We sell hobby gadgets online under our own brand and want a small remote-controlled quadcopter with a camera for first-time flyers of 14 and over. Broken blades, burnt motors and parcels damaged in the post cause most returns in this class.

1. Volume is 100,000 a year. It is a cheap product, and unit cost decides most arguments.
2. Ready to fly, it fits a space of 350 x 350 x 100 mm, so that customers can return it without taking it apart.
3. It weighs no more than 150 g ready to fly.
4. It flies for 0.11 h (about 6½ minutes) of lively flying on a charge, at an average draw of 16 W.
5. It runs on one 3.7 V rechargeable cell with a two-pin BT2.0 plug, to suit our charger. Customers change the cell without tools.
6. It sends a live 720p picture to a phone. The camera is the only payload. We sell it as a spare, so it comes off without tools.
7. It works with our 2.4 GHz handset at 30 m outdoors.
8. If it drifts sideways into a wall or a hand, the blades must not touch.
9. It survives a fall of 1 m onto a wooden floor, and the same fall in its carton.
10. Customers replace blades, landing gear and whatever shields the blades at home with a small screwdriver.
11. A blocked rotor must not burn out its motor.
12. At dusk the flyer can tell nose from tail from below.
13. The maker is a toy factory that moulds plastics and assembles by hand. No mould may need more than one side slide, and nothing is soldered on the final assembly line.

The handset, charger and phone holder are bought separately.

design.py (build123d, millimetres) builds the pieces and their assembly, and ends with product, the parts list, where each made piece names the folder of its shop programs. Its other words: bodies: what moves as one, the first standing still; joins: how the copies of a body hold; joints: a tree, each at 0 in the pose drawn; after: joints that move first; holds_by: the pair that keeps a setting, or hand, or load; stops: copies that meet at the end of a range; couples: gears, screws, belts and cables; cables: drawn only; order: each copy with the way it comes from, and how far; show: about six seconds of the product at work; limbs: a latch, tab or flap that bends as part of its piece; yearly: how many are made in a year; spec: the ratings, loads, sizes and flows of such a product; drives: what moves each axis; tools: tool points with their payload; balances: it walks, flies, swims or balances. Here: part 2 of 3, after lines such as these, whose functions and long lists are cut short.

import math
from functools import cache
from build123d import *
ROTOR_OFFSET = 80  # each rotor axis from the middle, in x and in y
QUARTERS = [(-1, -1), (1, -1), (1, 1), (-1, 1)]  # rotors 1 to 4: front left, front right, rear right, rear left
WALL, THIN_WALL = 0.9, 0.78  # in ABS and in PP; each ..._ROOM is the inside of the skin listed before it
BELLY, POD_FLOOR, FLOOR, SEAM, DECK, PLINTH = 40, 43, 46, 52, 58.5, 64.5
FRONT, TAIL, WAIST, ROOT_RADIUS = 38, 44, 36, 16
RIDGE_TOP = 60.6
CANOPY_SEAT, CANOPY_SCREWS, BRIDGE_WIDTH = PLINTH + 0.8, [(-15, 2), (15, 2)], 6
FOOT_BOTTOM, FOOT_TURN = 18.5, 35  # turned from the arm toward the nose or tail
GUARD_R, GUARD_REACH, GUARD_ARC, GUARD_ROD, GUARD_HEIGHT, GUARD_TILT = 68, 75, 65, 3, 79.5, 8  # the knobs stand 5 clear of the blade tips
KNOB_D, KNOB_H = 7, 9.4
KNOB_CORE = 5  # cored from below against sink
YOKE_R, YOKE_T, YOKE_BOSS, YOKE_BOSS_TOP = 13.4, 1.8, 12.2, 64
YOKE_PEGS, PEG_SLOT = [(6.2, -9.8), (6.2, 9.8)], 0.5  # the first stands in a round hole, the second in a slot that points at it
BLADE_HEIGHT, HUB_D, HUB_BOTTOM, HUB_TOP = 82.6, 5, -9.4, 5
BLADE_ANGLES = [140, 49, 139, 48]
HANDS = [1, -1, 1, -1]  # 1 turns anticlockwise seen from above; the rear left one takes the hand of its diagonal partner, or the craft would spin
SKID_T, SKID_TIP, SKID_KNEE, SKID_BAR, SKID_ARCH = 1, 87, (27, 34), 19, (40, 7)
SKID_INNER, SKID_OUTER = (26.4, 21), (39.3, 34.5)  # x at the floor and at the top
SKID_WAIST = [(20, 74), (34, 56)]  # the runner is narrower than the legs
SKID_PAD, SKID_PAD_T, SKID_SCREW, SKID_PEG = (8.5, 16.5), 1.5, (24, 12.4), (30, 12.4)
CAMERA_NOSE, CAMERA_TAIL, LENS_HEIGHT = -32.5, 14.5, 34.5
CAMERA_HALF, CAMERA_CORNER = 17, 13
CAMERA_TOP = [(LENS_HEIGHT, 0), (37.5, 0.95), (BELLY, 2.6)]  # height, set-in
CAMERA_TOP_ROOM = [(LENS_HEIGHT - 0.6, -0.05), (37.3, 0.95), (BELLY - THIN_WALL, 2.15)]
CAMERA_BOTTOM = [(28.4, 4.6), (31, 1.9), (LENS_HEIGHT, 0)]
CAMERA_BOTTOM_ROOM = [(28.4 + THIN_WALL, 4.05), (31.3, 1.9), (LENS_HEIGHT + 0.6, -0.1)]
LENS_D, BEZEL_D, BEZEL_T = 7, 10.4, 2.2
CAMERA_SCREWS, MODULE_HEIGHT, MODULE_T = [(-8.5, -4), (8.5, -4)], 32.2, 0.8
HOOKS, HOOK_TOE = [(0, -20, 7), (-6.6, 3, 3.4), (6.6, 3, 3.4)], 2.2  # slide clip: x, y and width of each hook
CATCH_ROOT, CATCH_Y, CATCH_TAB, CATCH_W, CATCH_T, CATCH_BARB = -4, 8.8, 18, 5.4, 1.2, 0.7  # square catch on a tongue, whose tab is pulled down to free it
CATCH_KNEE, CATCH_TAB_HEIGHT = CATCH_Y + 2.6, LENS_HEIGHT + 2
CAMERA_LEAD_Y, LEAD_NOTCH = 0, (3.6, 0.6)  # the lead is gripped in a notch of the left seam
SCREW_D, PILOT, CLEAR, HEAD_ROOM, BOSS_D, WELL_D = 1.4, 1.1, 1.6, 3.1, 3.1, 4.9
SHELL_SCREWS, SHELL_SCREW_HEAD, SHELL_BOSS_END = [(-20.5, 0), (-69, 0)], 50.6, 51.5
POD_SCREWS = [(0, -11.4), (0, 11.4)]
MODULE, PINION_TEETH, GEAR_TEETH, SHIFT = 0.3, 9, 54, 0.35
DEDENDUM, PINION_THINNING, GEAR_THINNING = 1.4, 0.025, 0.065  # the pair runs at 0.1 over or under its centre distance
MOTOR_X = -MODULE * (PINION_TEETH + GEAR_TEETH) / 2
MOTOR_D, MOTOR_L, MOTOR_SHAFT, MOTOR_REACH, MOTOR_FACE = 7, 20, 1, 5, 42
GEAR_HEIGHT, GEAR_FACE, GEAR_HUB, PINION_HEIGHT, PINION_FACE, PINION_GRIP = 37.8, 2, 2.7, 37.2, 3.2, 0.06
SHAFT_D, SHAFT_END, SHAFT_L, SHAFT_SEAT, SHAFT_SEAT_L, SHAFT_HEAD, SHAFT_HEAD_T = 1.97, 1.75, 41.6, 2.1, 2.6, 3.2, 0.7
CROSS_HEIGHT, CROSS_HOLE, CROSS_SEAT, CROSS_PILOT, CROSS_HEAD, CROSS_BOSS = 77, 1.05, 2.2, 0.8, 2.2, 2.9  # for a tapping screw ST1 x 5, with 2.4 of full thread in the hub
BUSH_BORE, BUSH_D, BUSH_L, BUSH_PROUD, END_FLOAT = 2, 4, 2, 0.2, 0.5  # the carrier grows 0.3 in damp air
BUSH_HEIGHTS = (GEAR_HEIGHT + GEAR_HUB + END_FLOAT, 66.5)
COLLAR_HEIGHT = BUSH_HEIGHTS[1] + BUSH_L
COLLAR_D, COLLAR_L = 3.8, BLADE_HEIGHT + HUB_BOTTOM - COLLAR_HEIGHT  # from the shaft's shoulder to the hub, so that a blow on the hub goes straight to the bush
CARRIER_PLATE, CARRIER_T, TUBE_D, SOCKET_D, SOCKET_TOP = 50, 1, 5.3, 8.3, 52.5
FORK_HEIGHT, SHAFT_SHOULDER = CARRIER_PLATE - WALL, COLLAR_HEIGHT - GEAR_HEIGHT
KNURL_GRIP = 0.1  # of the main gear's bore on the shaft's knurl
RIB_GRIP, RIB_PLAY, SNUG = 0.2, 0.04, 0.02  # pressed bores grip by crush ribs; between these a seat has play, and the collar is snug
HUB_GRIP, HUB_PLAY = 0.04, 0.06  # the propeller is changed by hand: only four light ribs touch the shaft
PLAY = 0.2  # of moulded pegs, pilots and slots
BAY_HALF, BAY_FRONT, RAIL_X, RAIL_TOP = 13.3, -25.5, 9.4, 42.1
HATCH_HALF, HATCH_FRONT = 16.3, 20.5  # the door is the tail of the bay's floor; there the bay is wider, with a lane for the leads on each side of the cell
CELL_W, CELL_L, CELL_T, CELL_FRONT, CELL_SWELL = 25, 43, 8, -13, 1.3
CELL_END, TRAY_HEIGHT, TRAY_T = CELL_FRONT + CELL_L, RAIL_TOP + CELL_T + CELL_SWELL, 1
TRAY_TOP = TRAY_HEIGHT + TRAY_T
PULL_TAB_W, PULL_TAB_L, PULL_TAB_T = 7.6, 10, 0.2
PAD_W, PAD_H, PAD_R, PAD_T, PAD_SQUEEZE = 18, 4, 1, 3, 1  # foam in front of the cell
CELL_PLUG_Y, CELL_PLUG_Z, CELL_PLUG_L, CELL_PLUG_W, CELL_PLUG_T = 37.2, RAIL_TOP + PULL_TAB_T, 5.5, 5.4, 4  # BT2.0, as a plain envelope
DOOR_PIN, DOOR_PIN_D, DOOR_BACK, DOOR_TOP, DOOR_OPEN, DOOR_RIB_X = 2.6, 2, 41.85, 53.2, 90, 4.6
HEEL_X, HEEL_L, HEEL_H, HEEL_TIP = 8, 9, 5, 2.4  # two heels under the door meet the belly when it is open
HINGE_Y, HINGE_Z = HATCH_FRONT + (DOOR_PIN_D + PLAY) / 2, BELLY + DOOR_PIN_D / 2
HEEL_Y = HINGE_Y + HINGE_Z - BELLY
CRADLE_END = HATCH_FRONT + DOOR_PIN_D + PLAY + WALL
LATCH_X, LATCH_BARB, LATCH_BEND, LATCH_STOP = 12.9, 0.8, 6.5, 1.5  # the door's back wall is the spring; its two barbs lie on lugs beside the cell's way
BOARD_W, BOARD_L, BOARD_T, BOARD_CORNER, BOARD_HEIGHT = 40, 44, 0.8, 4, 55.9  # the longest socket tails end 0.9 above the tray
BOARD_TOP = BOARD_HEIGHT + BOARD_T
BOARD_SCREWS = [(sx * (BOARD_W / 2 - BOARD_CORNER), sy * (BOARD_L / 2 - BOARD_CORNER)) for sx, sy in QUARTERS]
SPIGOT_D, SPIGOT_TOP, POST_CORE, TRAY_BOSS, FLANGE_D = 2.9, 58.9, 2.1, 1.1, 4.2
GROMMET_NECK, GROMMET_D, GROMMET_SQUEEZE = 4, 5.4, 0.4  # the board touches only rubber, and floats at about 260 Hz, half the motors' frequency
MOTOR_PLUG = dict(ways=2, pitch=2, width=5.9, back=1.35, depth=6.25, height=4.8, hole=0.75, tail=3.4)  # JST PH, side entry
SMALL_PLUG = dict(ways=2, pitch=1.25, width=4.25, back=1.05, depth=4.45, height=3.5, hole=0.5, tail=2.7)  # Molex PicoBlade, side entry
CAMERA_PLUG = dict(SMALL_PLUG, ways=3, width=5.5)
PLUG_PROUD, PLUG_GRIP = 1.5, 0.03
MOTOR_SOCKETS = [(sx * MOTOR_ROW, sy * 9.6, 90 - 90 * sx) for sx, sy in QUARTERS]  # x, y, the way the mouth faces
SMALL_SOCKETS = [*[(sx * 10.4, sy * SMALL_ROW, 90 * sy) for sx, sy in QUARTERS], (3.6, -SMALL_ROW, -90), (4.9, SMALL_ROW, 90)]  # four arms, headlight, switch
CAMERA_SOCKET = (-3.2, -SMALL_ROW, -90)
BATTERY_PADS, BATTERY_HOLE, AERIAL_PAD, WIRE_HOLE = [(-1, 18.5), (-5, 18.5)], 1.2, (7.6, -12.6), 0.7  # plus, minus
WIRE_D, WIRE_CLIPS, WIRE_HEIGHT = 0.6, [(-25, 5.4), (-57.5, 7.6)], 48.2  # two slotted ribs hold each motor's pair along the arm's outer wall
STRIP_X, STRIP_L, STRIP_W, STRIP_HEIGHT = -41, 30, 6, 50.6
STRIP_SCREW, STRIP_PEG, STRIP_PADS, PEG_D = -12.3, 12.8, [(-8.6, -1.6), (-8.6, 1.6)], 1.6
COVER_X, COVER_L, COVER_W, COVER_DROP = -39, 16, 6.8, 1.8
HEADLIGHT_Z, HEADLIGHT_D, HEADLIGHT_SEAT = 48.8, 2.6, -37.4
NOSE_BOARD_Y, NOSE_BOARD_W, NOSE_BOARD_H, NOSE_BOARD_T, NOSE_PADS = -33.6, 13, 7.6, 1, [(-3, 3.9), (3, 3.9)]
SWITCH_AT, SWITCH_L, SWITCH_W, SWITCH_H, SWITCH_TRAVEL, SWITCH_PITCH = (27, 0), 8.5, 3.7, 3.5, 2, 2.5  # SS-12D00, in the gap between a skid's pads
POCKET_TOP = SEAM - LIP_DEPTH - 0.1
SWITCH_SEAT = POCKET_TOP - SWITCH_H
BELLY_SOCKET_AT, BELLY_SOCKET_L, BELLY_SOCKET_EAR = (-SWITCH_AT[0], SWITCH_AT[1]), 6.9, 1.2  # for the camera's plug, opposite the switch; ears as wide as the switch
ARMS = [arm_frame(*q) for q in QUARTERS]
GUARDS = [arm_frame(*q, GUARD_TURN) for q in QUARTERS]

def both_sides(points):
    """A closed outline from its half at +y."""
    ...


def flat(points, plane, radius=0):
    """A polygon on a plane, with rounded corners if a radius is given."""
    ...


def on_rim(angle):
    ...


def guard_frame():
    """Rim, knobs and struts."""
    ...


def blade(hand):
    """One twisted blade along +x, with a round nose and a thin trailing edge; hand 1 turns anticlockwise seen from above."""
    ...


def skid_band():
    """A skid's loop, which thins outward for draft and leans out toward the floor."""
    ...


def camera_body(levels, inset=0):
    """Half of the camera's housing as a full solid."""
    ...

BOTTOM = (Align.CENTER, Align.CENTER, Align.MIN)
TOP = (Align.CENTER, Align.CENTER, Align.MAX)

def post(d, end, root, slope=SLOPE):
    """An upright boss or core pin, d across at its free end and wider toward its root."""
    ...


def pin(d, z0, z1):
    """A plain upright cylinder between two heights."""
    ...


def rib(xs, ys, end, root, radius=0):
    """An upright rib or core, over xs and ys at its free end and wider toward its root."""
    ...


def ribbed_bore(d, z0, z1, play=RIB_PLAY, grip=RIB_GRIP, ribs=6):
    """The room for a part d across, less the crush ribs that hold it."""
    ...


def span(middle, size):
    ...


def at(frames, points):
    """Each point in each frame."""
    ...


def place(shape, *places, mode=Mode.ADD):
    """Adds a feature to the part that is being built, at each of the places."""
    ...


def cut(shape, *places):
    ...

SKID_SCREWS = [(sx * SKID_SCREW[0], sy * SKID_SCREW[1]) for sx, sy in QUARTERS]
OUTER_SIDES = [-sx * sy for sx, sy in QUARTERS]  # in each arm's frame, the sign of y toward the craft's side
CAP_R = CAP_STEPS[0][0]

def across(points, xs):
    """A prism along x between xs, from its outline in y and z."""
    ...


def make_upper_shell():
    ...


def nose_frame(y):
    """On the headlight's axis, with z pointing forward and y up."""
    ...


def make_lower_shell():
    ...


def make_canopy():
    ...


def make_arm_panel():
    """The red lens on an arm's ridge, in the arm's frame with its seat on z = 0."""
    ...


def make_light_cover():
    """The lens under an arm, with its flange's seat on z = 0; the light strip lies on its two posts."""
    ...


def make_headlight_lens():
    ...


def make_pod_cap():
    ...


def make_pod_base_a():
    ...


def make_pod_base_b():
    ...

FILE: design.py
@cache
def make_motor_carrier():
    """Bearing tube and motor socket in one moulding, which fixes the gears' centre distance."""
    bottom, top, middle = BUSH_HEIGHTS[0] + BUSH_PROUD, BUSH_HEIGHTS[1] + BUSH_L - BUSH_PROUD, CARRIER_PLATE + CARRIER_T / 2
    with BuildPart() as carrier:
        with BuildSketch(Plane.XY.offset(CARRIER_PLATE)):
            SlotCenterToCenter(2 * POD_SCREWS[1][1], 4.2, rotation=90)
            Polygon(*both_sides([(0, 6), (MOTOR_X, SOCKET_D / 2 - 0.3)]), align=None)
            Circle(TUBE_D / 2 + 1)
        extrude(amount=CARRIER_T)
        place(post(BOSS_D - 0.05, FORK_HEIGHT + 0.1, middle), *POD_SCREWS)  # hollow dowels locate it in the fork
        for end in (bottom, top):
            place(post(TUBE_D, end, middle))
        for end in (bottom, SOCKET_TOP):
            place(post(SOCKET_D, end, middle), (MOTOR_X, 0))
        place(rib((MOTOR_X + 2, -2), span(0, 0.8), bottom + 0.5, middle))
        for end in (bottom, top):
            cut(post(BUSH_D - 0.8, middle, end))
        for z, mouth in zip(BUSH_HEIGHTS, (bottom, top)):
            cut(ribbed_bore(BUSH_D, z, z + BUSH_L))
            cut(post(BUSH_D - RIB_GRIP - 0.05, mouth + math.copysign(0.3, middle - mouth), mouth, 0.8))  # lead-in
        cut(post(MOTOR_D + RIB_PLAY, MOTOR_FACE, SOCKET_TOP), (MOTOR_X, 0))
        with Locations((MOTOR_X, 0, MOTOR_FACE)), PolarLocations((MOTOR_D - RIB_GRIP) / 2 + 0.35, 6, 30):  # crush ribs
            Cylinder(0.35, SOCKET_TOP - MOTOR_FACE - 0.8, align=BOTTOM)
        cut(pin(4, bottom - 1, MOTOR_FACE + 1), (MOTOR_X, 0))  # passes the pinion
        cut(pin(CLEAR, FORK_HEIGHT - 1, SEAM), *POD_SCREWS)
    return carrier.part


def teeth(count, shift, addendum, thinning):
    """The outline of an involute wheel of 20 degrees, with a tooth on +x."""
    pressure, pitch = math.radians(20), MODULE * count / 2
    base, root, tip = pitch * math.cos(pressure), pitch - MODULE * (DEDENDUM - shift), pitch + MODULE * (addendum + shift)

    def flank(r, side, turn):
        roll = math.acos(base / max(r, base))
        half = (MODULE * (math.pi / 2 + 2 * shift * math.tan(pressure)) - thinning) / (2 * pitch) + math.tan(pressure) - pressure - math.tan(roll) + roll
        return r * math.cos(turn + side * half), r * math.sin(turn + side * half)

    start, step = max(root, base), 2 * math.pi / count
    with BuildSketch() as wheel:
        with BuildLine():
            for turn in (k * step for k in range(count)):
                for side in (-1, 1):
                    ThreePointArc(*[flank(r, side, turn) for r in (start, (start + tip) / 2, tip)])
                    if root < base:
                        Line(flank(root, side, turn), flank(base, side, turn))
                Line(flank(tip, -1, turn), flank(tip, 1, turn))
                Line(flank(root, 1, turn), flank(root, -1, turn + step))
        make_face()
    return wheel.sketch


@cache
def make_main_gear():
    with BuildPart() as gear:
        extrude(teeth(GEAR_TEETH, -SHIFT, 1, GEAR_THINNING), GEAR_FACE, dir=(0, 0, 1))
        cut(post(13.2, 1, GEAR_FACE + 1))
        place(post(BUSH_D, GEAR_HUB, 0.5))
        with PolarLocations(4.35, 6):
            Hole(1.2, GEAR_FACE)
        cut(pin(SHAFT_SEAT - KNURL_GRIP, -1, GEAR_HUB + 1))
        cut(post(SHAFT_SEAT - 0.15, 0.3, 0, 0.7))
    return gear.part


@cache
def make_pinion():
    with BuildPart() as pinion:
        extrude(teeth(PINION_TEETH, SHIFT, 0.85, PINION_THINNING), PINION_FACE, dir=(0, 0, 1))
        cut(pin(MOTOR_SHAFT - PINION_GRIP, -1, PINION_FACE + 1))
        cut(post(MOTOR_SHAFT - 0.15, PINION_FACE - 0.3, PINION_FACE, 0.6))  # lead-in
    return pinion.part


@cache
def make_collar():
    with BuildPart() as collar:
        for end in (0, COLLAR_L):
            place(post(COLLAR_D - 0.05, end, COLLAR_L / 2))
        cut(ribbed_bore(SHAFT_END, -1, COLLAR_L + 1, -SNUG, RIB_GRIP / 2))
    return collar.part


def shaft_profile(d):
    """Radius and height along the rotor shaft, with its journal d across."""
    head, seat, end = SHAFT_HEAD / 2, SHAFT_SEAT / 2, SHAFT_END / 2
    return [(0, -SHAFT_HEAD_T), (head - 0.25, -SHAFT_HEAD_T), (head, 0.25 - SHAFT_HEAD_T), (head, 0), (seat, 0), (seat, SHAFT_SEAT_L - 0.2), (d / 2, SHAFT_SEAT_L),
            (d / 2, SHAFT_SHOULDER - 0.1), (end, SHAFT_SHOULDER), (end, SHAFT_L - 0.4), (end - 0.25, SHAFT_L), (0, SHAFT_L)]


@cache
def make_rotor_shaft():
    """Headed under the gear, stepped for the collar and cross-drilled for the propeller's screw; the knurl in the gear is drawn plain"""
    with BuildPart() as shaft:
        revolve(flat(shaft_profile(SHAFT_D), Plane.XZ), axis=Axis.Z)
        with Locations(Location((0, 0, CROSS_HEIGHT - GEAR_HEIGHT), (90, 0, 0))):
            Cylinder(CROSS_HOLE / 2, 2 * SHAFT_D, mode=Mode.SUBTRACT)
    return shaft.part


CROSS_FRAME = Location((0, 0, CROSS_HEIGHT - BLADE_HEIGHT), (90, 0, 0))  # z along the propeller's screw, toward its head


@cache
def propeller(hand):
    r = HUB_D / 2
    hub = [(0, HUB_BOTTOM), (r - 0.45, HUB_BOTTOM), (r - 0.1, HUB_BOTTOM + 2), (r, 0), (r - 0.06, 2), (r - 0.6, HUB_TOP - 1.1), (r - 1.5, HUB_TOP), (0, HUB_TOP)]
    one = blade(hand)
    with BuildPart() as rotor:
        revolve(flat(hub, Plane.XZ), axis=Axis.Z)
        place(one, Rot(0, 0, 0), Rot(0, 0, 180))
        shaft_end = GEAR_HEIGHT + SHAFT_L + PLAY - BLADE_HEIGHT
        place(post(CROSS_HEAD, -CROSS_BOSS, -r + 0.8), CROSS_FRAME)  # covers the screw's point and balances its head
        cut(ribbed_bore(SHAFT_END, HUB_BOTTOM - 1, shaft_end, HUB_PLAY, HUB_GRIP, 4))  # the ribs centre the hub; the screw carries torque and lift
        cut(post(SHAFT_END - 0.35, 2, shaft_end, 0.03))
        cut(post(SHAFT_END - 0.15, HUB_BOTTOM + 0.4, HUB_BOTTOM, 0.7))
        cut(pin(CROSS_HEAD, CROSS_SEAT, HUB_D), CROSS_FRAME)
        cut(pin(CROSS_PILOT, -HUB_D, HUB_D), CROSS_FRAME)  # the screw cuts its thread in both walls
    return rotor.part


def make_propeller_a():
    return propeller(1)


def make_propeller_b():
    return propeller(-1)


@cache
def make_guard():
    frame = guard_frame()
    with BuildPart() as guard:
        with BuildSketch(Plane.XY.offset(DECK)):
            Circle(YOKE_R)
            Circle(CAP_R + 0.2, mode=Mode.SUBTRACT)
            split(bisect_by=Plane.YZ.offset(-1))
        extrude(amount=YOKE_T)
        place(post(HEAD_ROOM + 1.5, YOKE_BOSS_TOP, DECK), (YOKE_BOSS, 0))
        place(post(PEG_D, DECK - 1.4, DECK + 0.5), *YOKE_PEGS)
        add(frame)
        cut(post(HEAD_ROOM - 0.15, DECK + YOKE_T, YOKE_BOSS_TOP + 1), (YOKE_BOSS, 0))
        cut(pin(CLEAR, DECK - 1, YOKE_BOSS_TOP), (YOKE_BOSS, 0))
        cut(post(KNOB_CORE - 0.2, KNOB_H / 2 - 2, -KNOB_H), on_rim(-GUARD_ARC), on_rim(GUARD_ARC))
    return guard.part


@cache
def make_skid():
    band = skid_band()
    with BuildPart() as skid:
        add(band)
        cut(skid_waist())
        with Locations((SKID_PEG[0], 0, FLOOR)):
            Box(30, 2 * SKID_PAD[0] + 2, 6, mode=Mode.SUBTRACT)
        for side in (-1, 1):
            ends = [(x, [(side * y, z) for y, z in ((SKID_PAD[0] + g, FLOOR - SKID_PAD_T + g), (SKID_PAD[1] - g, FLOOR - SKID_PAD_T + g), (SKID_PAD[1] - g, FLOOR), (SKID_PAD[0] + g, FLOOR))])
                    for x, g in ((SKID_INNER[1], -0.03), (SKID_OUTER[1] + 0.4, 0.11))]
            loft([flat(points, Plane.YZ.offset(x)) for x, points in ends], ruled=True)
            place(post(PEG_D, FLOOR + 1.4, FLOOR - 0.3), (SKID_PEG[0], side * SKID_PEG[1]))
            cut(pin(CLEAR, FLOOR - 3, FLOOR + 1), (SKID_SCREW[0], side * SKID_SCREW[1]))
    return skid.part


def skid_waist(grow=0, flare=0):
    """What is taken out of the runner's inner edge, under the legs; flare makes it higher and lower at its inner end."""
    (x0, y0), (x1, y1) = SKID_WAIST
    with BuildPart() as solid:
        loft([flat(both_sides([(-1 - g, y0 + 3), (2 + g, y0 + 3), (SKID_ARCH[1] + 2 + g, y1 - 6)]), Plane.ZY.offset(-x)) for x, g in ((x0, flare), (x1 + grow + 0.1, 0))], ruled=True)
        extrude(flat(both_sides([(x0, y0 + grow), (x1 + grow, y1)]), Plane.XY), FLOOR, both=True, mode=Mode.INTERSECT)
    return solid.part


@cache
def make_battery_tray():
    """The vented roof of the battery bay, with its underside on z = 0; the board's grommets press it onto the shoulders of the posts."""
    (x, y), end = BOARD_SCREWS[2], CELL_END - 3
    with BuildPart() as tray:
        with BuildSketch():
            with Locations((0, (end - y - 1) / 2)):
                Rectangle(2 * (BAY_HALF + TRAY_T) + PLAY, end + y + 1)
                with GridLocations(BAY_HALF, 14.2, 2, 3):
                    RectangleRounded(BAY_HALF - 1.8, 12.4, 1.5, mode=Mode.SUBTRACT)
            with Locations(*BOARD_SCREWS):
                RectangleRounded(GROMMET_D, GROMMET_D, 2)
            with Locations((-x + 1.5, HINGE_Y - 0.5), (x - 1.5, HINGE_Y - 0.5)):
                Rectangle(2.4, 3.6)
        extrude(amount=TRAY_T)
        cut(across([(end - 1.2, 0), (end, 0), (end, TRAY_T / 2)], span(0, 2 * x)))  # lead-in for the cell
        place(rib(span(0, TRAY_T), span(0, 2 * y - 8), -3, 0.2), *[(side * (BAY_HALF + TRAY_T / 2), 0) for side in (-1, 1)])
        place(post(SPIGOT_D + PLAY + 2 * TRAY_T, -TRAY_BOSS, 0.2), *BOARD_SCREWS)
        cut(pin(SPIGOT_D + PLAY, -TRAY_BOSS - 1, TRAY_T + 1), *BOARD_SCREWS)
        # Two legs keep the door's pins in their cradles
        place(rib(span(0, TRAY_T), span(HINGE_Y, DOOR_PIN_D - 0.4), HINGE_Z + DOOR_PIN_D / 2 + 0.1 - TRAY_HEIGHT, 0.2), (-x + 1.5, 0), (x - 1.5, 0))
    return tray.part


@cache
def make_cell_pad():
    """Drawn at its free thickness; it presses the cell against the door's stops and takes the blow of a crash."""
    with BuildPart() as pad:
        with BuildSketch():
            RectangleRounded(PAD_W, PAD_H, PAD_R)
        extrude(amount=PAD_T)
    return pad.part


@cache
def make_battery_door():
    """The tail of the bay's floor and its back wall, in the airframe's place. It swings down, and lays the cell's end, its pull tab and the plugs bare."""
    narrow, wide, floor, front, barb = BAY_HALF - 0.15, HATCH_HALF - 0.15, BELLY + WALL, DOOR_BACK - WALL, SEAM + 0.1
    with BuildPart() as door:
        with BuildSketch(Plane.XY.offset(BELLY)):
            side = [(narrow, HINGE_Y), (narrow, CRADLE_END + 1), (wide, CRADLE_END + 1), (wide, DOOR_BACK)]
            Polygon(*side, *[(-x, y) for x, y in reversed(side)], align=None)
            with Locations(*[(x, (CRADLE_END + DOOR_BACK) / 2) for x in (-13.4, -10.4, -1.6, 1.6, 10.4, 13.4)]):
                SlotOverall(12, 1.4, rotation=90, mode=Mode.SUBTRACT)
        extrude(amount=WALL)
        with Locations(Location((0, HINGE_Y, HINGE_Z), (0, 90, 0))):
            Cylinder(DOOR_PIN_D / 2, 2 * (BAY_HALF + DOOR_PIN))
        add(across([(front - 0.5, floor), (DOOR_BACK, floor), (DOOR_BACK, DOOR_TOP), (front + 0.06, DOOR_TOP), (front - 0.06, floor + 0.5)], span(0, 2 * wide)))
        for side in (-1, 1):
            tip = DOOR_BACK + 0.15 + LATCH_BARB
            add(across([(DOOR_BACK, barb), (tip, barb), (tip - 0.27, barb + 0.5), (DOOR_BACK, DOOR_TOP)], (side * LATCH_X, side * wide)))
            with BuildPart():
                add(rib(span(side * HEEL_X, 1), (HEEL_Y + 0.06, HEEL_Y + HEEL_L), BELLY - HEEL_H, floor - 0.2))
                add(across([(HEEL_Y - 1, floor), (HEEL_Y - 1, BELLY - HEEL_H), (HEEL_Y + HEEL_TIP, BELLY - HEEL_H), (HEEL_Y + HEEL_L, floor)], span(0, 2 * wide)), mode=Mode.INTERSECT)
            # A rail under the cell's end, a stop behind it and a saddle for the plugs
            add(rib(span(side * DOOR_RIB_X, WALL), (CELL_END - 4, CELL_END + 0.5), RAIL_TOP, floor - 0.2))
            add(rib(span(side * DOOR_RIB_X, WALL), (CELL_END + 0.5, CELL_PLUG_Y + 1.4), CELL_PLUG_Z, floor - 0.2))
            stop = [(CELL_END - 0.02, floor - 0.2), (CELL_END + 1.3, floor - 0.2), (CELL_END + 1.2, RAIL_TOP + 3.4), (CELL_END + 0.7, RAIL_TOP + 3.4), (CELL_END + 0.02, RAIL_TOP + 2.4)]
            add(across(stop, (side * (DOOR_RIB_X - 0.6), side * (DOOR_RIB_X + 3.6))))
        # The thumb's grip slopes, so that one push frees the barbs and starts the door downward
        grip = across([(DOOR_BACK, 47), (TAIL + 1.4, 47.1), (TAIL + 1.4, 47.7), (TAIL - 0.4, 50.9), (DOOR_BACK, 51)], span(0, 1))
        place(grip, *[(2.4 * k, 0) for k in range(-2, 3)])
    return door.part


LENS_FRAME = Location((0, CAMERA_NOSE, LENS_HEIGHT), (90, 0, 0))  # z points forward


@cache
def make_camera_top():
    toe, under, knee, tab = BELLY + WALL + 0.1, BELLY - CATCH_T, CATCH_KNEE, CATCH_TAB_HEIGHT
    with BuildPart() as room:
        add(camera_body(CAMERA_TOP_ROOM, THIN_WALL))
    with BuildPart() as top:
        add(camera_body(CAMERA_TOP))
        cut(room.part)
        place(post(BOSS_D, MODULE_HEIGHT + MODULE_T, BELLY - 0.5), *CAMERA_SCREWS)
        cut(pin(PILOT, MODULE_HEIGHT, BELLY - 2), *CAMERA_SCREWS)
        cut(pin(LENS_D + PLAY, -4.5, 1), LENS_FRAME)
        for x, y, width in HOOKS:
            add(across([(y - 1.2, BELLY - 0.5), (y, BELLY - 0.5), (y, toe), (y + HOOK_TOE - 0.6, toe), (y + HOOK_TOE, toe + 0.25), (y + HOOK_TOE, toe + WALL), (y - 1.2, toe + WALL)], span(x, width)))
            with Locations((x, y + HOOK_TOE / 2 + 0.15, BELLY - 1)):
                Box(width + 0.4, HOOK_TOE + 0.3, 2.6, mode=Mode.SUBTRACT)  # the core forms the toe through this window
        cut(rib(span(0, CATCH_W + 2), (CATCH_ROOT, CAMERA_TAIL + 1), LENS_HEIGHT - 1, BELLY + 1))
        tongue = [(CATCH_ROOT - 2.5, BELLY - 0.5), (CATCH_ROOT - 1, under), (knee - 0.5, under), (knee + 2, tab), (CATCH_TAB, tab), (CATCH_TAB, tab + CATCH_T), (knee + 2.5, tab + CATCH_T),
                  (knee, BELLY), (CATCH_Y + 0.7, BELLY + CATCH_BARB), (CATCH_Y, BELLY + CATCH_BARB), (CATCH_Y, BELLY), (CATCH_ROOT - 2.5, BELLY)]
        add(across(tongue, span(0, CATCH_W)))
        with Locations((-CAMERA_HALF, CAMERA_LEAD_Y, LENS_HEIGHT)):
            Box(4, LEAD_NOTCH[0], 2 * LEAD_NOTCH[1], mode=Mode.SUBTRACT)
    return top.part


@cache
def make_camera_bottom():
    floor = CAMERA_BOTTOM[0][0]
    with BuildPart() as room:
        add(camera_body(CAMERA_BOTTOM_ROOM, THIN_WALL))
        cut(post(WELL_D, MODULE_HEIGHT, floor), *CAMERA_SCREWS)
    with BuildPart() as bottom:
        add(camera_body(CAMERA_BOTTOM))
        cut(room.part)
        cut(post(HEAD_ROOM, MODULE_HEIGHT - WALL, floor - 1), *CAMERA_SCREWS)
        cut(pin(CLEAR, floor, LENS_HEIGHT), *CAMERA_SCREWS)
        cut(pin(LENS_D + PLAY, -4.5, 1), LENS_FRAME)
        cut(rib(span(0, 1.2), span(0, 16), floor - 1, floor + 1.2, 0.5), *[(2.8 * k, -7) for k in range(-1, 2)])  # vents under the radio
    return bottom.part


@cache
def make_lens_bezel():
    with BuildPart() as bezel:
        Cylinder(BEZEL_D / 2, BEZEL_T, align=BOTTOM)
        Hole((LENS_D + PLAY) / 2)
        chamfer(bezel.edges().filter_by(GeomType.CIRCLE).group_by(SortBy.RADIUS)[0], 0.3)
        fillet(bezel.edges().filter_by(GeomType.CIRCLE).group_by(SortBy.RADIUS)[-1].sort_by(Axis.Z)[-1], 1)
    return bezel.part


def socket_frame(x, y, angle, z=0):
    return Location((x, y, z), (0, 0, angle))


def pin_places(kind):
    return [(0, (k - (kind["ways"] - 1) / 2) * kind["pitch"]) for k in range(kind["ways"])]


SOCKETS = [*[(MOTOR_PLUG, s) for s in MOTOR_SOCKETS], *[(SMALL_PLUG, s) for s in SMALL_SOCKETS], (CAMERA_PLUG, CAMERA_SOCKET)]

@cache
def make_flight_board():
    with BuildPart() as board:
        with BuildSketch():
            RectangleRounded(BOARD_W, BOARD_L, BOARD_CORNER)
            with Locations(*BOARD_SCREWS):
                Circle(GROMMET_NECK / 2, mode=Mode.SUBTRACT)
            with Locations(*BATTERY_PADS):
                Circle(BATTERY_HOLE / 2, mode=Mode.SUBTRACT)
            with Locations(AERIAL_PAD):
                Circle(WIRE_HOLE / 2, mode=Mode.SUBTRACT)
            for kind, where in SOCKETS:
                with Locations(*at([socket_frame(*where)], pin_places(kind))):
                    Circle(kind["hole"] / 2, mode=Mode.SUBTRACT)
        extrude(amount=BOARD_T)
    return board.part


@cache
def make_light_strip():
    with BuildPart() as strip:
        with BuildSketch():
            RectangleRounded(STRIP_L, STRIP_W, 1)
            with Locations((STRIP_SCREW, 0), (STRIP_PEG, 0)):
                Circle(CLEAR / 2, mode=Mode.SUBTRACT)
            with Locations(*STRIP_PADS):
                Circle(WIRE_HOLE / 2, mode=Mode.SUBTRACT)
        extrude(amount=BOARD_T)
    return strip.part


NOSE_BOARD_DROP = HEADLIGHT_Z - FLOOR - WALL  # from its lamp, the origin, to its lower edge


@cache
def make_nose_board():
    with BuildPart() as board:
        with BuildSketch():
            with Locations((0, NOSE_BOARD_H / 2 - NOSE_BOARD_DROP)):
                RectangleRounded(NOSE_BOARD_W, NOSE_BOARD_H, 0.5)
            with Locations(*NOSE_PADS):
                Circle(WIRE_HOLE / 2, mode=Mode.SUBTRACT)
        extrude(amount=NOSE_BOARD_T)
    return board.part


# Bought parts


@cache
def make_screw(d, length):
    """Pan-head tapping screw with a cross recess."""
    head, high = 0.95 * d, 0.83 * d
    with BuildPart() as screw:
        revolve(flat([(0, -length), (0.1 * d, -length), (d / 2, 0.8 * d - length), (d / 2, 0), (head, 0), (head, 0.48 * d), (0.68 * d, high), (0, high)], Plane.XZ), axis=Axis.Z)
        with Locations(Pos(0, 0, high), Location((0, 0, high), (0, 0, 90))):
            Box(d, 0.25 * d, 0.9 * d, mode=Mode.SUBTRACT)
    return screw.part


@cache
def make_flange_screw(d, length):
    with BuildPart() as screw:
        add(make_screw(d, length))
        Cylinder(FLANGE_D / 2, 0.35, align=BOTTOM)
    return screw.part


@cache
def make_board_grommet():
    """Drawn at its free height, with the board's underside on z = 0; the screw seats on the post and squeezes it a little."""
    low, high = TRAY_TOP - BOARD_HEIGHT - GROMMET_SQUEEZE / 2, SPIGOT_TOP - BOARD_HEIGHT + GROMMET_SQUEEZE / 2
    bore, neck, rim = SPIGOT_D / 2, GROMMET_NECK / 2, GROMMET_D / 2
    section = [(bore, low), (neck, low), (neck + 0.1, -1.3), (rim, -0.5), (rim, 0), (neck, 0), (neck, BOARD_T), (rim, BOARD_T), (rim, BOARD_T + 0.4), (neck + 0.1, BOARD_T + 1.2), (neck, high), (bore, high)]
    with BuildPart() as grommet:
        revolve(flat(section, Plane.XZ), axis=Axis.Z)
    return grommet.part


@cache
def make_bush():
    with BuildPart() as bush:
        Cylinder(BUSH_D / 2, BUSH_L, align=BOTTOM)
        Hole(BUSH_BORE / 2)
        chamfer(bush.edges().filter_by(GeomType.CIRCLE), 0.12)
    return bush.part


@cache
def make_motor_can():
    with BuildPart() as can:
        Cylinder(MOTOR_D / 2, MOTOR_L, align=TOP)
        fillet(can.edges().group_by(Axis.Z)[-1], 0.4)
        Cylinder(1.25, 0.5, align=BOTTOM)  # front bearing
        with Locations((0, 0, -MOTOR_L)):
            Cylinder(MOTOR_D / 2 - 0.5, 0.8, mode=Mode.SUBTRACT)  # the brush cap lies inside the rim
        with Locations((0, 0, 0.5)):
            Hole(MOTOR_SHAFT / 2 + 0.03, MOTOR_L - 1.5)
    return can.part


@cache
def make_motor_shaft():
    with BuildPart() as shaft:
        place(pin(MOTOR_SHAFT, 2.1 - MOTOR_L, MOTOR_REACH))
        chamfer(shaft.edges().group_by(Axis.Z)[-1], 0.1)
    return shaft.part


def plug_body(kind, mode):
    """The part of a plug that enters its socket, with the rib that keys it."""
    with Locations((kind["depth"] - 1.75, 0, kind["height"] / 2)):
        Box(3.5, kind["width"] - 1 + (PLUG_GRIP if mode == Mode.ADD else 0), kind["height"] - 1.2, mode=mode)
        with Locations((0, 0, kind["height"] / 2 - 0.6)):
            Box(3.5, 1, 0.6, mode=mode)


def make_socket(kind):
    """A side-entry socket on z = 0, with its row of pins on the y axis and its mouth toward +x."""
    with BuildPart() as socket:
        with Locations(((kind["depth"] - kind["back"]) / 2, 0, 0)):
            Box(kind["depth"] + kind["back"], kind["width"], kind["height"], align=BOTTOM)
        plug_body(kind, Mode.SUBTRACT)
        place(pin(kind["hole"] - 0.15, -kind["tail"], 0.2), *pin_places(kind))
    return socket.part


def make_belly_socket():
    """The wire-to-wire socket for the camera's plug, with its mouth toward +x and two ears at its back; a plain envelope"""
    kind, corner = CAMERA_PLUG, (Align.MIN, Align.CENTER, Align.MIN)
    with BuildPart() as socket:
        with Locations((kind["depth"] - BELLY_SOCKET_L, 0, 0)):
            Box(BELLY_SOCKET_L, kind["width"], kind["height"], align=corner)
            Box(BELLY_SOCKET_EAR, SWITCH_L, kind["height"], align=corner)
        plug_body(kind, Mode.SUBTRACT)
    return socket.part


def make_plug(kind):
    with BuildPart() as plug:
        plug_body(kind, Mode.ADD)
        with Locations((kind["depth"] + PLUG_PROUD / 2, 0, kind["height"] / 2)):
            Box(PLUG_PROUD, kind["width"] - 0.2, kind["height"] - 0.8)
    return plug.part


def cell_plug_nose(mode):
    with Locations((1.6, 0, CELL_PLUG_T / 2)):
        Box(3.2, CELL_PLUG_W - 1.4 + (PLUG_GRIP if mode == Mode.ADD else 0), CELL_PLUG_T - 1.6, mode=mode)
        with Locations((0, 0, CELL_PLUG_T / 2 - 0.8)):
            Box(3.2, 1, 0.6, mode=mode)  # key


def make_battery_plug():
    with BuildPart() as plug:
        Box(CELL_PLUG_L, CELL_PLUG_W, CELL_PLUG_T, align=(Align.MAX, Align.CENTER, Align.MIN))
        fillet(plug.edges().filter_by(Axis.X), 0.6)
        cell_plug_nose(Mode.ADD)
    return plug.part


def make_battery_socket():
    with BuildPart() as socket:
        Box(CELL_PLUG_L, CELL_PLUG_W, CELL_PLUG_T, align=(Align.MIN, Align.CENTER, Align.MIN))
        fillet(socket.edges().filter_by(Axis.X), 0.6)
        cell_plug_nose(Mode.SUBTRACT)
    return socket.part


def make_battery():
    with BuildPart() as cell:
        Box(CELL_W, CELL_L, CELL_T, align=(Align.CENTER, Align.MIN, Align.MIN))
        fillet(cell.edges().filter_by(Axis.Y), 2.2)
        chamfer(cell.faces().sort_by(Axis.Y)[0].edges(), 0.4)
        with Locations((0, CELL_L, 0)):
            Box(PULL_TAB_W, PULL_TAB_L, PULL_TAB_T, align=(Align.CENTER, Align.MIN, Align.MIN))
    return cell.part


def make_switch_body():
    with BuildPart() as body:
        Box(SWITCH_L - 0.4, SWITCH_W - 0.4, SWITCH_H, align=BOTTOM)
        with Locations((0, 0, 0.8)):
            Box(SWITCH_L, SWITCH_W, SWITCH_H - 0.8, align=BOTTOM)  # steel frame
        with Locations((0, 0, SWITCH_H)):
            Box(2.2 + SWITCH_TRAVEL, 1.7, 2, mode=Mode.SUBTRACT)
        with Locations((0, 0, -1.2)), GridLocations(SWITCH_PITCH, 0, 3, 1):
            Box(0.6, 0.4, 4)
    return body.part


def make_switch_lever():
    with BuildPart() as lever:
        with Locations((-SWITCH_TRAVEL / 2, 0, SWITCH_H - 0.95)):
            Box(2, 1.5, 4.95, align=BOTTOM)
    return lever.part


def make_camera_module():
    """Wi-Fi camera board with its shield can and lens holder, in the airframe's place."""
    with BuildPart() as module:
        with BuildSketch(Plane.XY.offset(MODULE_HEIGHT)):
            with Locations((0, -8.5)):
                RectangleRounded(22, 32, 3)
            with Locations(*CAMERA_SCREWS):
                Circle(CLEAR / 2, mode=Mode.SUBTRACT)
        extrude(amount=MODULE_T)
        with Locations((0, -7, MODULE_HEIGHT + MODULE_T)):
            Box(11, 16, 2, align=BOTTOM)
        with Locations(LENS_FRAME):
            with Locations((0, 0, -5)):
                Box(7.6, 7.6, 3.6, align=TOP)
        place(pin(LENS_D, -5, BEZEL_T - 0.2), LENS_FRAME)
        cut(pin(LENS_D - 1.6, BEZEL_T - 1.4, BEZEL_T - 0.65), LENS_FRAME)
        cut(pin(LENS_D - 2.1, BEZEL_T - 1.4, BEZEL_T), LENS_FRAME)  # the lip retains the lens
    return module.part


def make_camera_lens():
    with BuildPart() as lens:
        with BuildSketch(Plane.XZ):
            with BuildLine():
                Polyline((0, 1.2), (0, 0), (LENS_D / 2 - 0.8, 0), (LENS_D / 2 - 0.8, 0.5))
                TangentArc((0, 1.2), (LENS_D / 2 - 0.8, 0.5), tangent=(1, 0))
            make_face()
        revolve(axis=Axis.Z)
    return lens.part


# Where the pieces stand
DOWN = Rot(180, 0, 0)  # a screw driven from below, a motor with its shaft down
ROTORS = [Location((sx * ROTOR_OFFSET, sy * ROTOR_OFFSET, 0), (0, 0, angle)) for (sx, sy), angle in zip(QUARTERS, BLADE_ANGLES)]
SHAFTS = [rotor * Pos(0, 0, GEAR_HEIGHT) for rotor in ROTORS]
PROPELLERS = [rotor * Pos(0, 0, BLADE_HEIGHT) * Rot(0, 0, turn) for rotor, turn in zip(ROTORS, (180, 180, 180, 0))]
MOTORS = [arm * Pos(MOTOR_X, 0, MOTOR_FACE) * DOWN for arm in ARMS]
STRIPS = [arm * Pos(STRIP_X, 0, STRIP_HEIGHT) for arm in ARMS]
COVERS = [arm * Pos(COVER_X, 0, FLOOR + WALL) for arm in ARMS]
MOTOR_PLUGS = [socket_frame(*s, BOARD_TOP) for s in MOTOR_SOCKETS]
SMALL_PLUGS = [socket_frame(*s, BOARD_TOP) for s in SMALL_SOCKETS]
CAMERA_PLUG_AT = socket_frame(*CAMERA_SOCKET, BOARD_TOP)
SWITCH = Location((*SWITCH_AT, SWITCH_SEAT + SWITCH_H), (0, 0, 90)) * DOWN
NOSE_BOARD = nose_frame(NOSE_BOARD_Y)
CELL_PLUG = Pos(0, CELL_PLUG_Y, CELL_PLUG_Z)
CELL_PAD = Location((0, CELL_FRONT + PAD_SQUEEZE, RAIL_TOP + 0.4 + PAD_H / 2), (90, 0, 0))
BELLY_SOCKET = Location((*BELLY_SOCKET_AT, POCKET_TOP), (0, 90, 0)) * Pos(BELLY_SOCKET_L - CAMERA_PLUG["depth"], 0, -CAMERA_PLUG["height"] / 2)  # mouth down


def screws(frames, points, z, way=Location()):
    return [frame * Pos(x, y, z) * way for frame in frames for x, y in points]


if __name__ == "__main__":
    screw, short_screw = make_screw(SCREW_D, 6), make_screw(SCREW_D, 4)
    motor_socket, motor_plug, small_socket, small_plug = make_socket(MOTOR_PLUG), make_plug(MOTOR_PLUG), make_socket(SMALL_PLUG), make_plug(SMALL_PLUG)
    body = [Location()]
    assembly = Compound(children=[
        Location() * make_lower_shell(),  # Lower shell-1
        Location() * make_upper_shell(),  # Upper shell-1
        Location() * make_canopy(),  # Canopy-1
        *[arm * Pos(0, 0, RIDGE_TOP) * make_arm_panel() for arm in ARMS],  # Arm panel
        *[arm * make_pod_cap() for arm in ARMS],  # Pod cap
        *[arm * Rot(0, 0, FOOT_TURN) * make_pod_base_a() for arm in ARMS[::2]],  # Pod base A
        *[arm * Rot(0, 0, -FOOT_TURN) * make_pod_base_b() for arm in ARMS[1::2]],  # Pod base B
        *[frame * make_guard() for frame in GUARDS],  # Guard
        *[Rot(0, 0, turn) * make_skid() for turn in (180, 0)],  # Skid
        *[arm * make_motor_carrier() for arm in ARMS],  # Motor carrier
        *[arm * Pos(0, 0, z) * make_bush() for arm in ARMS for z in BUSH_HEIGHTS],  # Bush
        *[frame * make_rotor_shaft() for frame in SHAFTS],  # Rotor shaft
        *[arm * Location((0, 0, GEAR_HEIGHT), (0, 0, 180 / GEAR_TEETH)) * make_main_gear() for arm in ARMS],  # Main gear
        *[arm * Pos(0, 0, COLLAR_HEIGHT) * make_collar() for arm in ARMS],  # Collar
        *[frame * make_propeller_a() for frame in PROPELLERS[::2]],  # Propeller A
        *[frame * make_propeller_b() for frame in PROPELLERS[1::2]],  # Propeller B
        *[frame * CROSS_FRAME * Pos(0, 0, CROSS_SEAT) * make_screw(1, 5) for frame in PROPELLERS],  # Propeller screw
        *[frame * make_motor_can() for frame in MOTORS[::2]],  # Motor A
        *[frame * make_motor_can() for frame in MOTORS[1::2]],  # Motor B
        *[frame * make_motor_shaft() for frame in MOTORS[::2]],  # Motor A shaft
        *[frame * make_motor_shaft() for frame in MOTORS[1::2]],  # Motor B shaft
        *[arm * Pos(MOTOR_X, 0, PINION_HEIGHT) * make_pinion() for arm in ARMS],  # Pinion
        *[frame * make_light_cover() for frame in COVERS[:2]],  # Front light cover
        *[frame * make_light_cover() for frame in COVERS[2:]],  # Rear light cover
        *[frame * make_light_strip() for frame in STRIPS],  # Light strip
        nose_frame(HEADLIGHT_SEAT) * make_headlight_lens(),  # Headlight lens-1
        NOSE_BOARD * make_nose_board(),  # Nose board-1
        Pos(0, 0, TRAY_HEIGHT) * make_battery_tray(),  # Battery tray-1
        *[Pos(x, y, BOARD_HEIGHT) * make_board_grommet() for x, y in BOARD_SCREWS],  # Board grommet
        Pos(0, 0, BOARD_HEIGHT) * make_flight_board(),  # Flight board-1
        *[frame * motor_socket for frame in MOTOR_PLUGS],  # Motor socket
        *[frame * motor_plug for frame in MOTOR_PLUGS],  # Motor plug
        *[frame * small_socket for frame in SMALL_PLUGS],  # Small socket
        *[frame * small_plug for frame in SMALL_PLUGS],  # Small plug
        CAMERA_PLUG_AT * make_socket(CAMERA_PLUG),  # Camera socket-1
        *[frame * make_plug(CAMERA_PLUG) for frame in (CAMERA_PLUG_AT, BELLY_SOCKET)],  # Camera plug
        BELLY_SOCKET * make_belly_socket(),  # Belly socket-1
        SWITCH * make_switch_body(),  # Power switch-1
        SWITCH * make_switch_lever(),  # Switch lever-1
        Pos(0, CELL_FRONT, RAIL_TOP) * make_battery(),  # Battery-1
        CELL_PLUG * make_battery_plug(),  # Battery plug-1
        CELL_PLUG * make_battery_socket(),  # Battery socket-1
        CELL_PAD * make_cell_pad(),  # Cell pad-1
        Location() * make_battery_door(),  # Battery door-1
        Location() * make_camera_top(),  # Camera top-1
        Location() * make_camera_bottom(),  # Camera bottom-1
        Location() * make_camera_module(),  # Camera module-1
        LENS_FRAME * Pos(0, 0, BEZEL_T - 1.4) * make_camera_lens(),  # Camera lens-1
        LENS_FRAME * make_lens_bezel(),  # Lens bezel-1
        *[frame * screw for frame in screws(ARMS, SHELL_SCREWS, SHELL_SCREW_HEAD, DOWN)],  # Shell screw
        *[frame * screw for frame in screws(ARMS, POD_SCREWS, FORK_HEIGHT - THIN_WALL, DOWN)],  # Pod screw
        *[frame * screw for frame in screws(GUARDS, [(YOKE_BOSS, 0)], DECK + YOKE_T)],  # Guard screw
        *[frame * screw for frame in screws(body, CANOPY_SCREWS, PLINTH - WALL, DOWN)],  # Canopy screw
        *[frame * make_flange_screw(SCREW_D, 5) for frame in screws(body, BOARD_SCREWS, SPIGOT_TOP)],  # Board screw
        *[frame * short_screw for frame in screws(STRIPS, [(STRIP_SCREW, 0)], BOARD_T)],  # Strip screw
        *[frame * screw for frame in screws(body, SKID_SCREWS, FLOOR - SKID_PAD_T, DOWN)],  # Skid screw
        *[frame * screw for frame in screws(body, CAMERA_SCREWS, MODULE_HEIGHT - WALL, DOWN)],  # Camera screw
    ])


def point(frame, x=0, y=0, z=0):
    return [round(v, 3) for v in (frame * Pos(x, y, z)).position]


def way(frame, x=0, y=0, z=0):
    return [round(v, 4) for v in (frame * Pos(x, y, z)).position - frame.position]


def lead(d, colour, *stations):
    """A wire through stations of a frame, a point in it and a direction in it."""
    return {"d": d, "finish": f"{colour} plastic", "through": [["airframe", point(frame, *p), way(frame, *v)] for frame, p, v in stations]}


def into_plug(frame, kind, k):
    """The last stations of a wire, which runs straight into way k of a plug."""
    return [(frame, (kind["depth"] + PLUG_PROUD + out, pin_places(kind)[k][1], kind["height"] / 2), (-1, 0, 0)) for out in (0.8, 0)]


def arm_leads(n):
    """The motor pair drops beside its can and runs through the clips along the arm's outer wall; the light pair runs along its inner wall."""
    arm, outer, wires = ARMS[n], OUTER_SIDES[n], []
    top, plug = MOTOR_FACE + MOTOR_L, MOTOR_PLUGS[n]
    for k, colour in enumerate(("black", "white") if HANDS[n] > 0 else ("blue", "red")):
        s, lane = outer * (1 - 2 * k), outer * (0.5 - k) * WIRE_D
        wires.append(lead(WIRE_D, colour, (arm, (MOTOR_X, 1.4 * s, top - 0.4), (0, 0, 1)), (arm, (MOTOR_X - 2.25, 1.4 * s, top + 2.2), (-1, 0, 0)),
                          (arm, (MOTOR_X - 4.5, 1.4 * s, top - 0.1), (0, 0, -1)), (arm, (MOTOR_X - 4.5, 1.4 * s, 57.6), (0, 0, -1)),
                          (arm, (-17.4, outer * (4.6 - 1.2 * k), 52.2), (-1, 0.5 * outer, -0.8)),
                          *[(arm, (x, outer * y + lane, WIRE_HEIGHT), (-1, 0, 0)) for x, y in WIRE_CLIPS],
                          (arm, (-70, outer * (7.6 - k), 54.5), (-1, 0, 0.7)), *into_plug(plug, MOTOR_PLUG, 1 - k)))
    for k, colour in enumerate(("red", "black")):
        x, y = STRIP_PADS[k]
        wires.append(lead(WIRE_D, colour, (STRIPS[n], (x, y, BOARD_T), (0, 0, 1)), (STRIPS[n], (x - 3, y, 3.6), (-1, 0, 0)),
                          (arm, (-67, -outer * 4.5 + y / 3, 56.8), (-1, -0.25 * outer, 0.1)), *into_plug(SMALL_PLUGS[n], SMALL_PLUG, k)))
    return wires


# Supply and signals
#   VBAT  3.7 V from the cell and its protection board, 3.2 A in hover, 5.9 A at full throttle and 8.4 A at most: battery plug (9 A), pigtail, flight board J1, the motors' plus leads.
#         The cell's lead is 38 long and the pigtail 50: with the door open both hang out under the tail, where they are mated and parted.
#   Motors 1 to 4, 0.9 A each in hover and 1.4 A at full throttle: plugs J2 to J5 (2 A, all with plus on pin 1), each switched to ground by a CSD16327Q3, with a flyback diode.
#         A blocked motor would draw 5.6 A. Each switch stands on a 20 milliohm shunt (R11 to R14) with an amplifier (U5 to U8, 0.4 V/A) and an analogue input of its own, read in every pulse:
#         the controller holds each motor to 2 A, also as it starts, and stops all four once one has stayed at that limit for 0.3 s.
#   VSW   VBAT behind a 1 A fuse and the slide switch (J11), 0.42 A: regulator, arm lights (J6 to J9), headlight (J10), and by J12 the belly socket for the camera (supply, ground, shutter).
#   +3V0  from the regulator, 40 mA: controller, current amplifiers, six-axis sensor, 2.4 GHz transceiver with its quarter-wave aerial, whose end is free.
#   There are no brakes, encoders or stop button; a lost signal stops the motors. The switch is off as drawn, and resistors then hold all gates low.
AIRFRAME = Location()
cables = [wire for n in range(4) for wire in arm_leads(n)]
for k, colour in enumerate(("red", "black")):
    cables.append(lead(WIRE_D, colour, (NOSE_BOARD, (*NOSE_PADS[k], 0), (0, 0, -1)), *into_plug(SMALL_PLUGS[4], SMALL_PLUG, k)))
    cables.append(lead(WIRE_D, "red", (SWITCH, (SWITCH_PITCH * k, 0, -3.2), (0, 0, -1)), (AIRFRAME, (23 - 0.4 * k, 1.6 + SWITCH_PITCH * k, 56.4 + 0.6 * k), (-0.4, 1, -0.3)),
                       (AIRFRAME, (22.6 - 0.7 * k, 19, 54), (-0.2, 1, 0)), (AIRFRAME, (13, 28.4 - 0.8 * k, 55.4), (-1, 0.1, 0.2)), *into_plug(SMALL_PLUGS[5], SMALL_PLUG, 1 - k)))
    x, y, z = -9.7 - 1.6 * k, 2 * k - 1, CELL_PLUG_T / 2
    cables.append(lead(1.3, colour, (AIRFRAME, (x, CELL_END, RAIL_TOP + 1.3), (0, 1, 0)), (AIRFRAME, (x + 3.4, CELL_END + 4.2, 49.5), (0.4, 0, 1)),
                       (AIRFRAME, (-10.2, CELL_PLUG_Y + y - 0.6, 56.2), (-1, 0.15, 0)), (AIRFRAME, (-15, CELL_PLUG_Y + y, 50.2), (0, 0, -1)), (CELL_PLUG, (-CELL_PLUG_L, y, z), (1, 0, 0))))
    cables.append(lead(1.3, colour, (CELL_PLUG, (CELL_PLUG_L, y, z), (1, 0, 0)), (AIRFRAME, (15, CELL_PLUG_Y + y, 50), (0, 0, 1)), (AIRFRAME, (7, CELL_PLUG_Y + y - 1.5, 56), (-1, -0.2, 0.1)),
                       (AIRFRAME, (BATTERY_PADS[k][0], 28.5, 59.4), (0, -1, 0.45)), (AIRFRAME, (BATTERY_PADS[k][0], 23, 61.4), (0, -1, 0)), (AIRFRAME, (*BATTERY_PADS[k], BOARD_TOP), (0, 0, -1))))
for k, colour in enumerate(("red", "black", "yellow")):
    y, (x, _) = pin_places(CAMERA_PLUG)[k][1], BELLY_SOCKET_AT
    cables.append(lead(WIRE_D, colour, (AIRFRAME, (-9.8, CAMERA_LEAD_Y + y, MODULE_HEIGHT + MODULE_T), (0, 0, 1)), (AIRFRAME, (-12.2, CAMERA_LEAD_Y + y, LENS_HEIGHT + 0.3), (-1, 0, 0)),
                       (AIRFRAME, (-CAMERA_HALF - 0.5, CAMERA_LEAD_Y + y, LENS_HEIGHT + 0.3), (-1, 0, 0)), (AIRFRAME, (x + 2.5, y, 32), (-1, 0, 0)), (AIRFRAME, (x - 1.5, y, 36), (0, 0, 1)),
                       *into_plug(BELLY_SOCKET, CAMERA_PLUG, k)))
    cables.append(lead(WIRE_D, colour, (AIRFRAME, (x, y, POCKET_TOP), (0, 0, 1)), (AIRFRAME, (-23 + 0.6 * y, -3 + y, 55.4 + 0.6 * y), (0.3, -1, 0)), (AIRFRAME, (-22.6 - 0.6 * y, -19, 54 + 0.6 * y), (0.2, -1, 0)),
                       (AIRFRAME, (-12, -28.2 - 0.6 * y, 55.4), (1, -0.1, 0.2)), *into_plug(CAMERA_PLUG_AT, CAMERA_PLUG, k)))
cables.append(lead(WIRE_D, "grey", (AIRFRAME, (*AERIAL_PAD, BOARD_TOP), (0, 0, 1)), (AIRFRAME, (*AERIAL_PAD, 66), (0, 0, 1)), (AIRFRAME, (-9, AERIAL_PAD[1], 72), (-1, 0, 0))))


def copies(name, *numbers):
    return [f"{name}-{n}" for n in numbers]


def pair(name, n):
    """The two copies that arm n has of a piece."""
    return copies(name, 2 * n - 1, 2 * n)


def handed(name, n):
    """Arm n's copy of a piece that comes as A and B."""
    return f"{name.format('AB'[(n - 1) % 2])}-{(n + 1) // 2}"


def put(names, source=None, travel=0):
    return {"put": [names] if isinstance(names, str) else names, **({"from": source, "travel": travel} if source else {})}


def moulded(name, material, finish="white plastic", folder=None):
    return {name: {"folder": folder or name.lower().replace(" ", "_"), "material": material, "finish": finish}}


def bought(name, what, material, finish, grams):
    return {name: {"bought": what, "material": material, "finish": finish, "grams": grams}}


FOUR, ABOVE, BELOW = (1, 2, 3, 4), [0, 0, 1], [0, 0, -1]
DOOR_DOWN = {name: [0, 4, -14] for name in ("Battery door-1", "latch")}
MOTOR = "coreless motor 7 x 20, shaft 1, 3.7 V, 48000 rpm, 1.4 A"
SLIDE_SWITCH = "slide switch SS-12D00, SPDT, 8.5 x 3.7, 2 mm travel, lever 4, 0.5 A"
CAMERA = "Wi-Fi camera module 720p with lens, 3.7 V 1.1 W"
RATIO = GEAR_TEETH / PINION_TEETH
TOP_SPEED = 6000 * 6  # degrees a second: 36,000 rpm at the loaded motor; a rotor then takes 5.1 mN m and lifts 0.47 N; it hovers at 4,800 rpm

# Everything that has a lead goes into the open lower shell and is plugged in there; the top is a lid without wires
order = [
    put("Lower shell-1"),
    put("Headlight lens-1", [0, 1, 0], 6), put("Nose board-1", ABOVE, 12),
    put([*copies("Front light cover", 1, 2), *copies("Rear light cover", 1, 2)], ABOVE, 12),
    put(copies("Light strip", *FOUR), ABOVE, 8), put(copies("Strip screw", *FOUR), ABOVE, 8),
    put(["Power switch-1", "Switch lever-1"], ABOVE, 14), put("Belly socket-1", ABOVE, 14),
    {"put": ["Cell pad-1"], "path": [[0, 2, 0], [0, 0, 14]]}, put("Battery door-1", ABOVE, 22), put("Battery tray-1", ABOVE, 20),
    {"group": "flight controller", "steps": [put("Flight board-1"), put([*copies("Motor socket", *FOUR), *copies("Small socket", *range(1, 7)), "Camera socket-1"], ABOVE, 6),
                                             put(copies("Board grommet", *FOUR), BELOW, 6)]},
    put("@flight controller", ABOVE, 10), put(copies("Board screw", *FOUR), ABOVE, 10),
]
for n in FOUR:
    order += [
        {"group": f"motor {n}", "steps": [put([handed("Motor {}", n), handed("Motor {} shaft", n)]), put(f"Pinion-{n}", BELOW, 6)]},
        {"group": f"shaft {n}", "steps": [put(f"Rotor shaft-{n}"), put(f"Main gear-{n}", ABOVE, 46)]},
        {"group": f"drive {n}", "steps": [put(f"Motor carrier-{n}"), put(pair("Bush", n)[0], BELOW, 4), put(pair("Bush", n)[1], ABOVE, 4),
                                          put(f"@shaft {n}", BELOW, 46), put(f"Collar-{n}", ABOVE, 16), put(f"@motor {n}", ABOVE, 34)]},
        put(f"@drive {n}", ABOVE, 18), put(f"Motor plug-{n}", way(MOTOR_PLUGS[n - 1], 1), 5),
    ]
order += [
    *[put(f"Small plug-{n}", way(frame, 1), 5) for n, frame in enumerate(SMALL_PLUGS, 1)],
    put("Camera plug-1", way(CAMERA_PLUG_AT, 1), 5),
    {"group": "top", "steps": [put("Upper shell-1"), put(["Canopy-1", *copies("Arm panel", *FOUR)], ABOVE, 10), put(copies("Canopy screw", 1, 2), BELOW, 20)]},
    put("@top", ABOVE, 32), put(copies("Shell screw", *range(1, 9)), BELOW, 14),
    *[step for n in FOUR for step in (
        put(handed("Pod base {}", n), BELOW, 18), put(pair("Pod screw", n), BELOW, 40), put(f"Pod cap-{n}", ABOVE, 30),
        put(handed("Propeller {}", n), ABOVE, 12), put(f"Propeller screw-{n}", way(PROPELLERS[n - 1] * CROSS_FRAME, z=1), 8),
        {"put": [f"Guard-{n}"], "path": [[0, 0, 1.8], way(GUARDS[n - 1], 25)]}, put(f"Guard screw-{n}", ABOVE, 10))],
    put(copies("Skid", 1, 2), BELOW, 32), put(copies("Skid screw", *FOUR), BELOW, 8),
    {"group": "camera", "steps": [put("Camera bottom-1"), put(["Camera module-1", "Camera lens-1"], ABOVE, 8), put("Camera top-1", ABOVE, 8),
                                  put(copies("Camera screw", 1, 2), BELOW, 10), put("Lens bezel-1", [0, -1, 0], 5)]},
    {"put": ["@camera"], "path": [[0, -HOOK_TOE - 0.15, 0], [0, 0, -6], [0, -110, 0]]}, put("Camera plug-2", BELOW, 6),
    # The cell goes in last, with the door swung down out of its way
    {**put("Battery-1", [0, 1, 0], 62), "aside": DOOR_DOWN},
    {"group": "battery leads", "steps": [put("Battery socket-1"), put("Battery plug-1", [-1, 0, 0], 5)]},
    {**put("@battery leads", [0, 1, 0], 14), "aside": DOOR_DOWN},
]

product = {
    "name": "Toy camera quadcopter",
    "yearly": 100000,
    "pieces": {
        **moulded("Upper shell", "ABS"), **moulded("Lower shell", "ABS"), **moulded("Canopy", "ABS"), **moulded("Pod cap", "PP"),
        **moulded("Pod base A", "PP"), **moulded("Pod base B", "PP"), **moulded("Guard", "PP"), **moulded("Skid", "PP"),
        **moulded("Propeller A", "PP"), **moulded("Propeller B", "PP"), **moulded("Motor carrier", "PA6"),
        **moulded("Main gear", "acetal (POM)"), **moulded("Pinion", "PA6"), **moulded("Collar", "acetal (POM)"),
        **moulded("Arm panel", "PC", "#c41e14 plastic"), **moulded("Headlight lens", "PC", "clear"),
        **moulded("Front light cover", "PC", "#e8503c plastic", "light_cover"), **moulded("Rear light cover", "PC", "#50c060 plastic", "light_cover"),
        **moulded("Battery tray", "ABS"), **moulded("Battery door", "ABS"),
        **moulded("Camera top", "PP"), **moulded("Camera bottom", "PP"), **moulded("Lens bezel", "ABS"),
        "Rotor shaft": {"folder": "rotor_shaft", "material": "stainless steel 304", "finish": "steel"},
        "Cell pad": {"folder": "cell_pad", "material": "foam", "finish": "black rubber"},
        "Flight board": {"folder": "flight_board", "material": "FR4", "finish": "green plastic"},
        "Light strip": {"folder": "light_strip", "material": "FR4", "finish": "white plastic"},
        "Nose board": {"folder": "nose_board", "material": "FR4", "finish": "green plastic"},
        **bought("Motor A", MOTOR + ", black and white leads", "steel, nickel plated", "nickel", 3.31),
        **bought("Motor A shaft", MOTOR + ", black and white leads", "stainless steel", "steel", 0.18),
        **bought("Motor B", MOTOR + ", red and blue leads", "steel, nickel plated", "nickel", 3.31),
        **bought("Motor B shaft", MOTOR + ", red and blue leads", "stainless steel", "steel", 0.18),
        **bought("Bush", "oil-soaked sintered bronze bush 2 x 4 x 2", "sintered bronze", "bronze", 0.12),
        **bought("Battery", "lithium polymer pouch cell 3.7 V, 500 mAh, 25 C, with a pull tab and a protection board that has its own thermistor", "cell in aluminium foil", "aluminium", 14),
        **bought("Battery plug", "battery plug BT2.0, 2 pins, 9 A", "PA6", "red plastic", 0.25),
        **bought("Battery socket", "battery socket BT2.0, 2 pins, 9 A", "PA6", "red plastic", 0.2),
        **bought("Motor socket", "socket JST PH S2B-PH-K, 2 pins, 2 A", "PA6", "#efe9d8 plastic", 0.16),
        **bought("Motor plug", "plug JST PHR-2, 2 A", "PA6", "#efe9d8 plastic", 0.09),
        **bought("Small socket", "socket PicoBlade 53048-0210, 2 pins, 1 A", "PA6", "#efe9d8 plastic", 0.07),
        **bought("Small plug", "plug PicoBlade 51021-0200, 1 A", "PA6", "#efe9d8 plastic", 0.04),
        **bought("Camera socket", "socket PicoBlade 53048-0310, 3 pins, 1 A", "PA6", "#efe9d8 plastic", 0.09),
        **bought("Camera plug", "plug PicoBlade 51021-0300, 1 A", "PA6", "#efe9d8 plastic", 0.05),
        **bought("Belly socket", "wire-to-wire socket PicoBlade 51047-0300, 3 pins, 1 A", "PA6", "#efe9d8 plastic", 0.11),
        **bought("Board grommet", "damping grommet for flight boards, 4 mm hole, silicone 20 Shore A", "silicone", "black rubber", 0.06),
        **bought("Power switch", SLIDE_SWITCH, "zinc steel", "zinc steel", 0.24), **bought("Switch lever", SLIDE_SWITCH, "acetal (POM)", "black plastic", 0.04),
        **bought("Camera module", CAMERA, "FR4", "black plastic", 3), **bought("Camera lens", CAMERA, "acrylic", "#1a1428 plastic", 0.03),
        **{f"{name} screw": {"bought": "TAPPING 1.4x6"} for name in ("Shell", "Pod", "Guard", "Canopy", "Skid", "Camera")},
        "Strip screw": {"bought": "TAPPING 1.4x4"},
        "Propeller screw": {"bought": "TAPPING 1x5"},
        "Board screw": {"bought": "flange-head tapping screw ST1.4 x 5, cross recess", "material": "steel", "finish": "zinc steel", "grams": 0.12,
                        "threads": [{"male": True, "d": SCREW_D, "pitch": -0.63, "from": [0, 0, 0], "to": [0, 0, -5]}]},
    },
    "bodies": {
        "airframe": ["Lower shell-1"],
        **{f"rotor {n}": [f"Rotor shaft-{n}", f"Main gear-{n}", f"Collar-{n}", handed("Propeller {}", n), f"Propeller screw-{n}"] for n in FOUR},
        **{f"motor {n}": [handed("Motor {} shaft", n), f"Pinion-{n}"] for n in FOUR},
        "door": ["Battery door-1"], "switch": ["Switch lever-1"],
    },
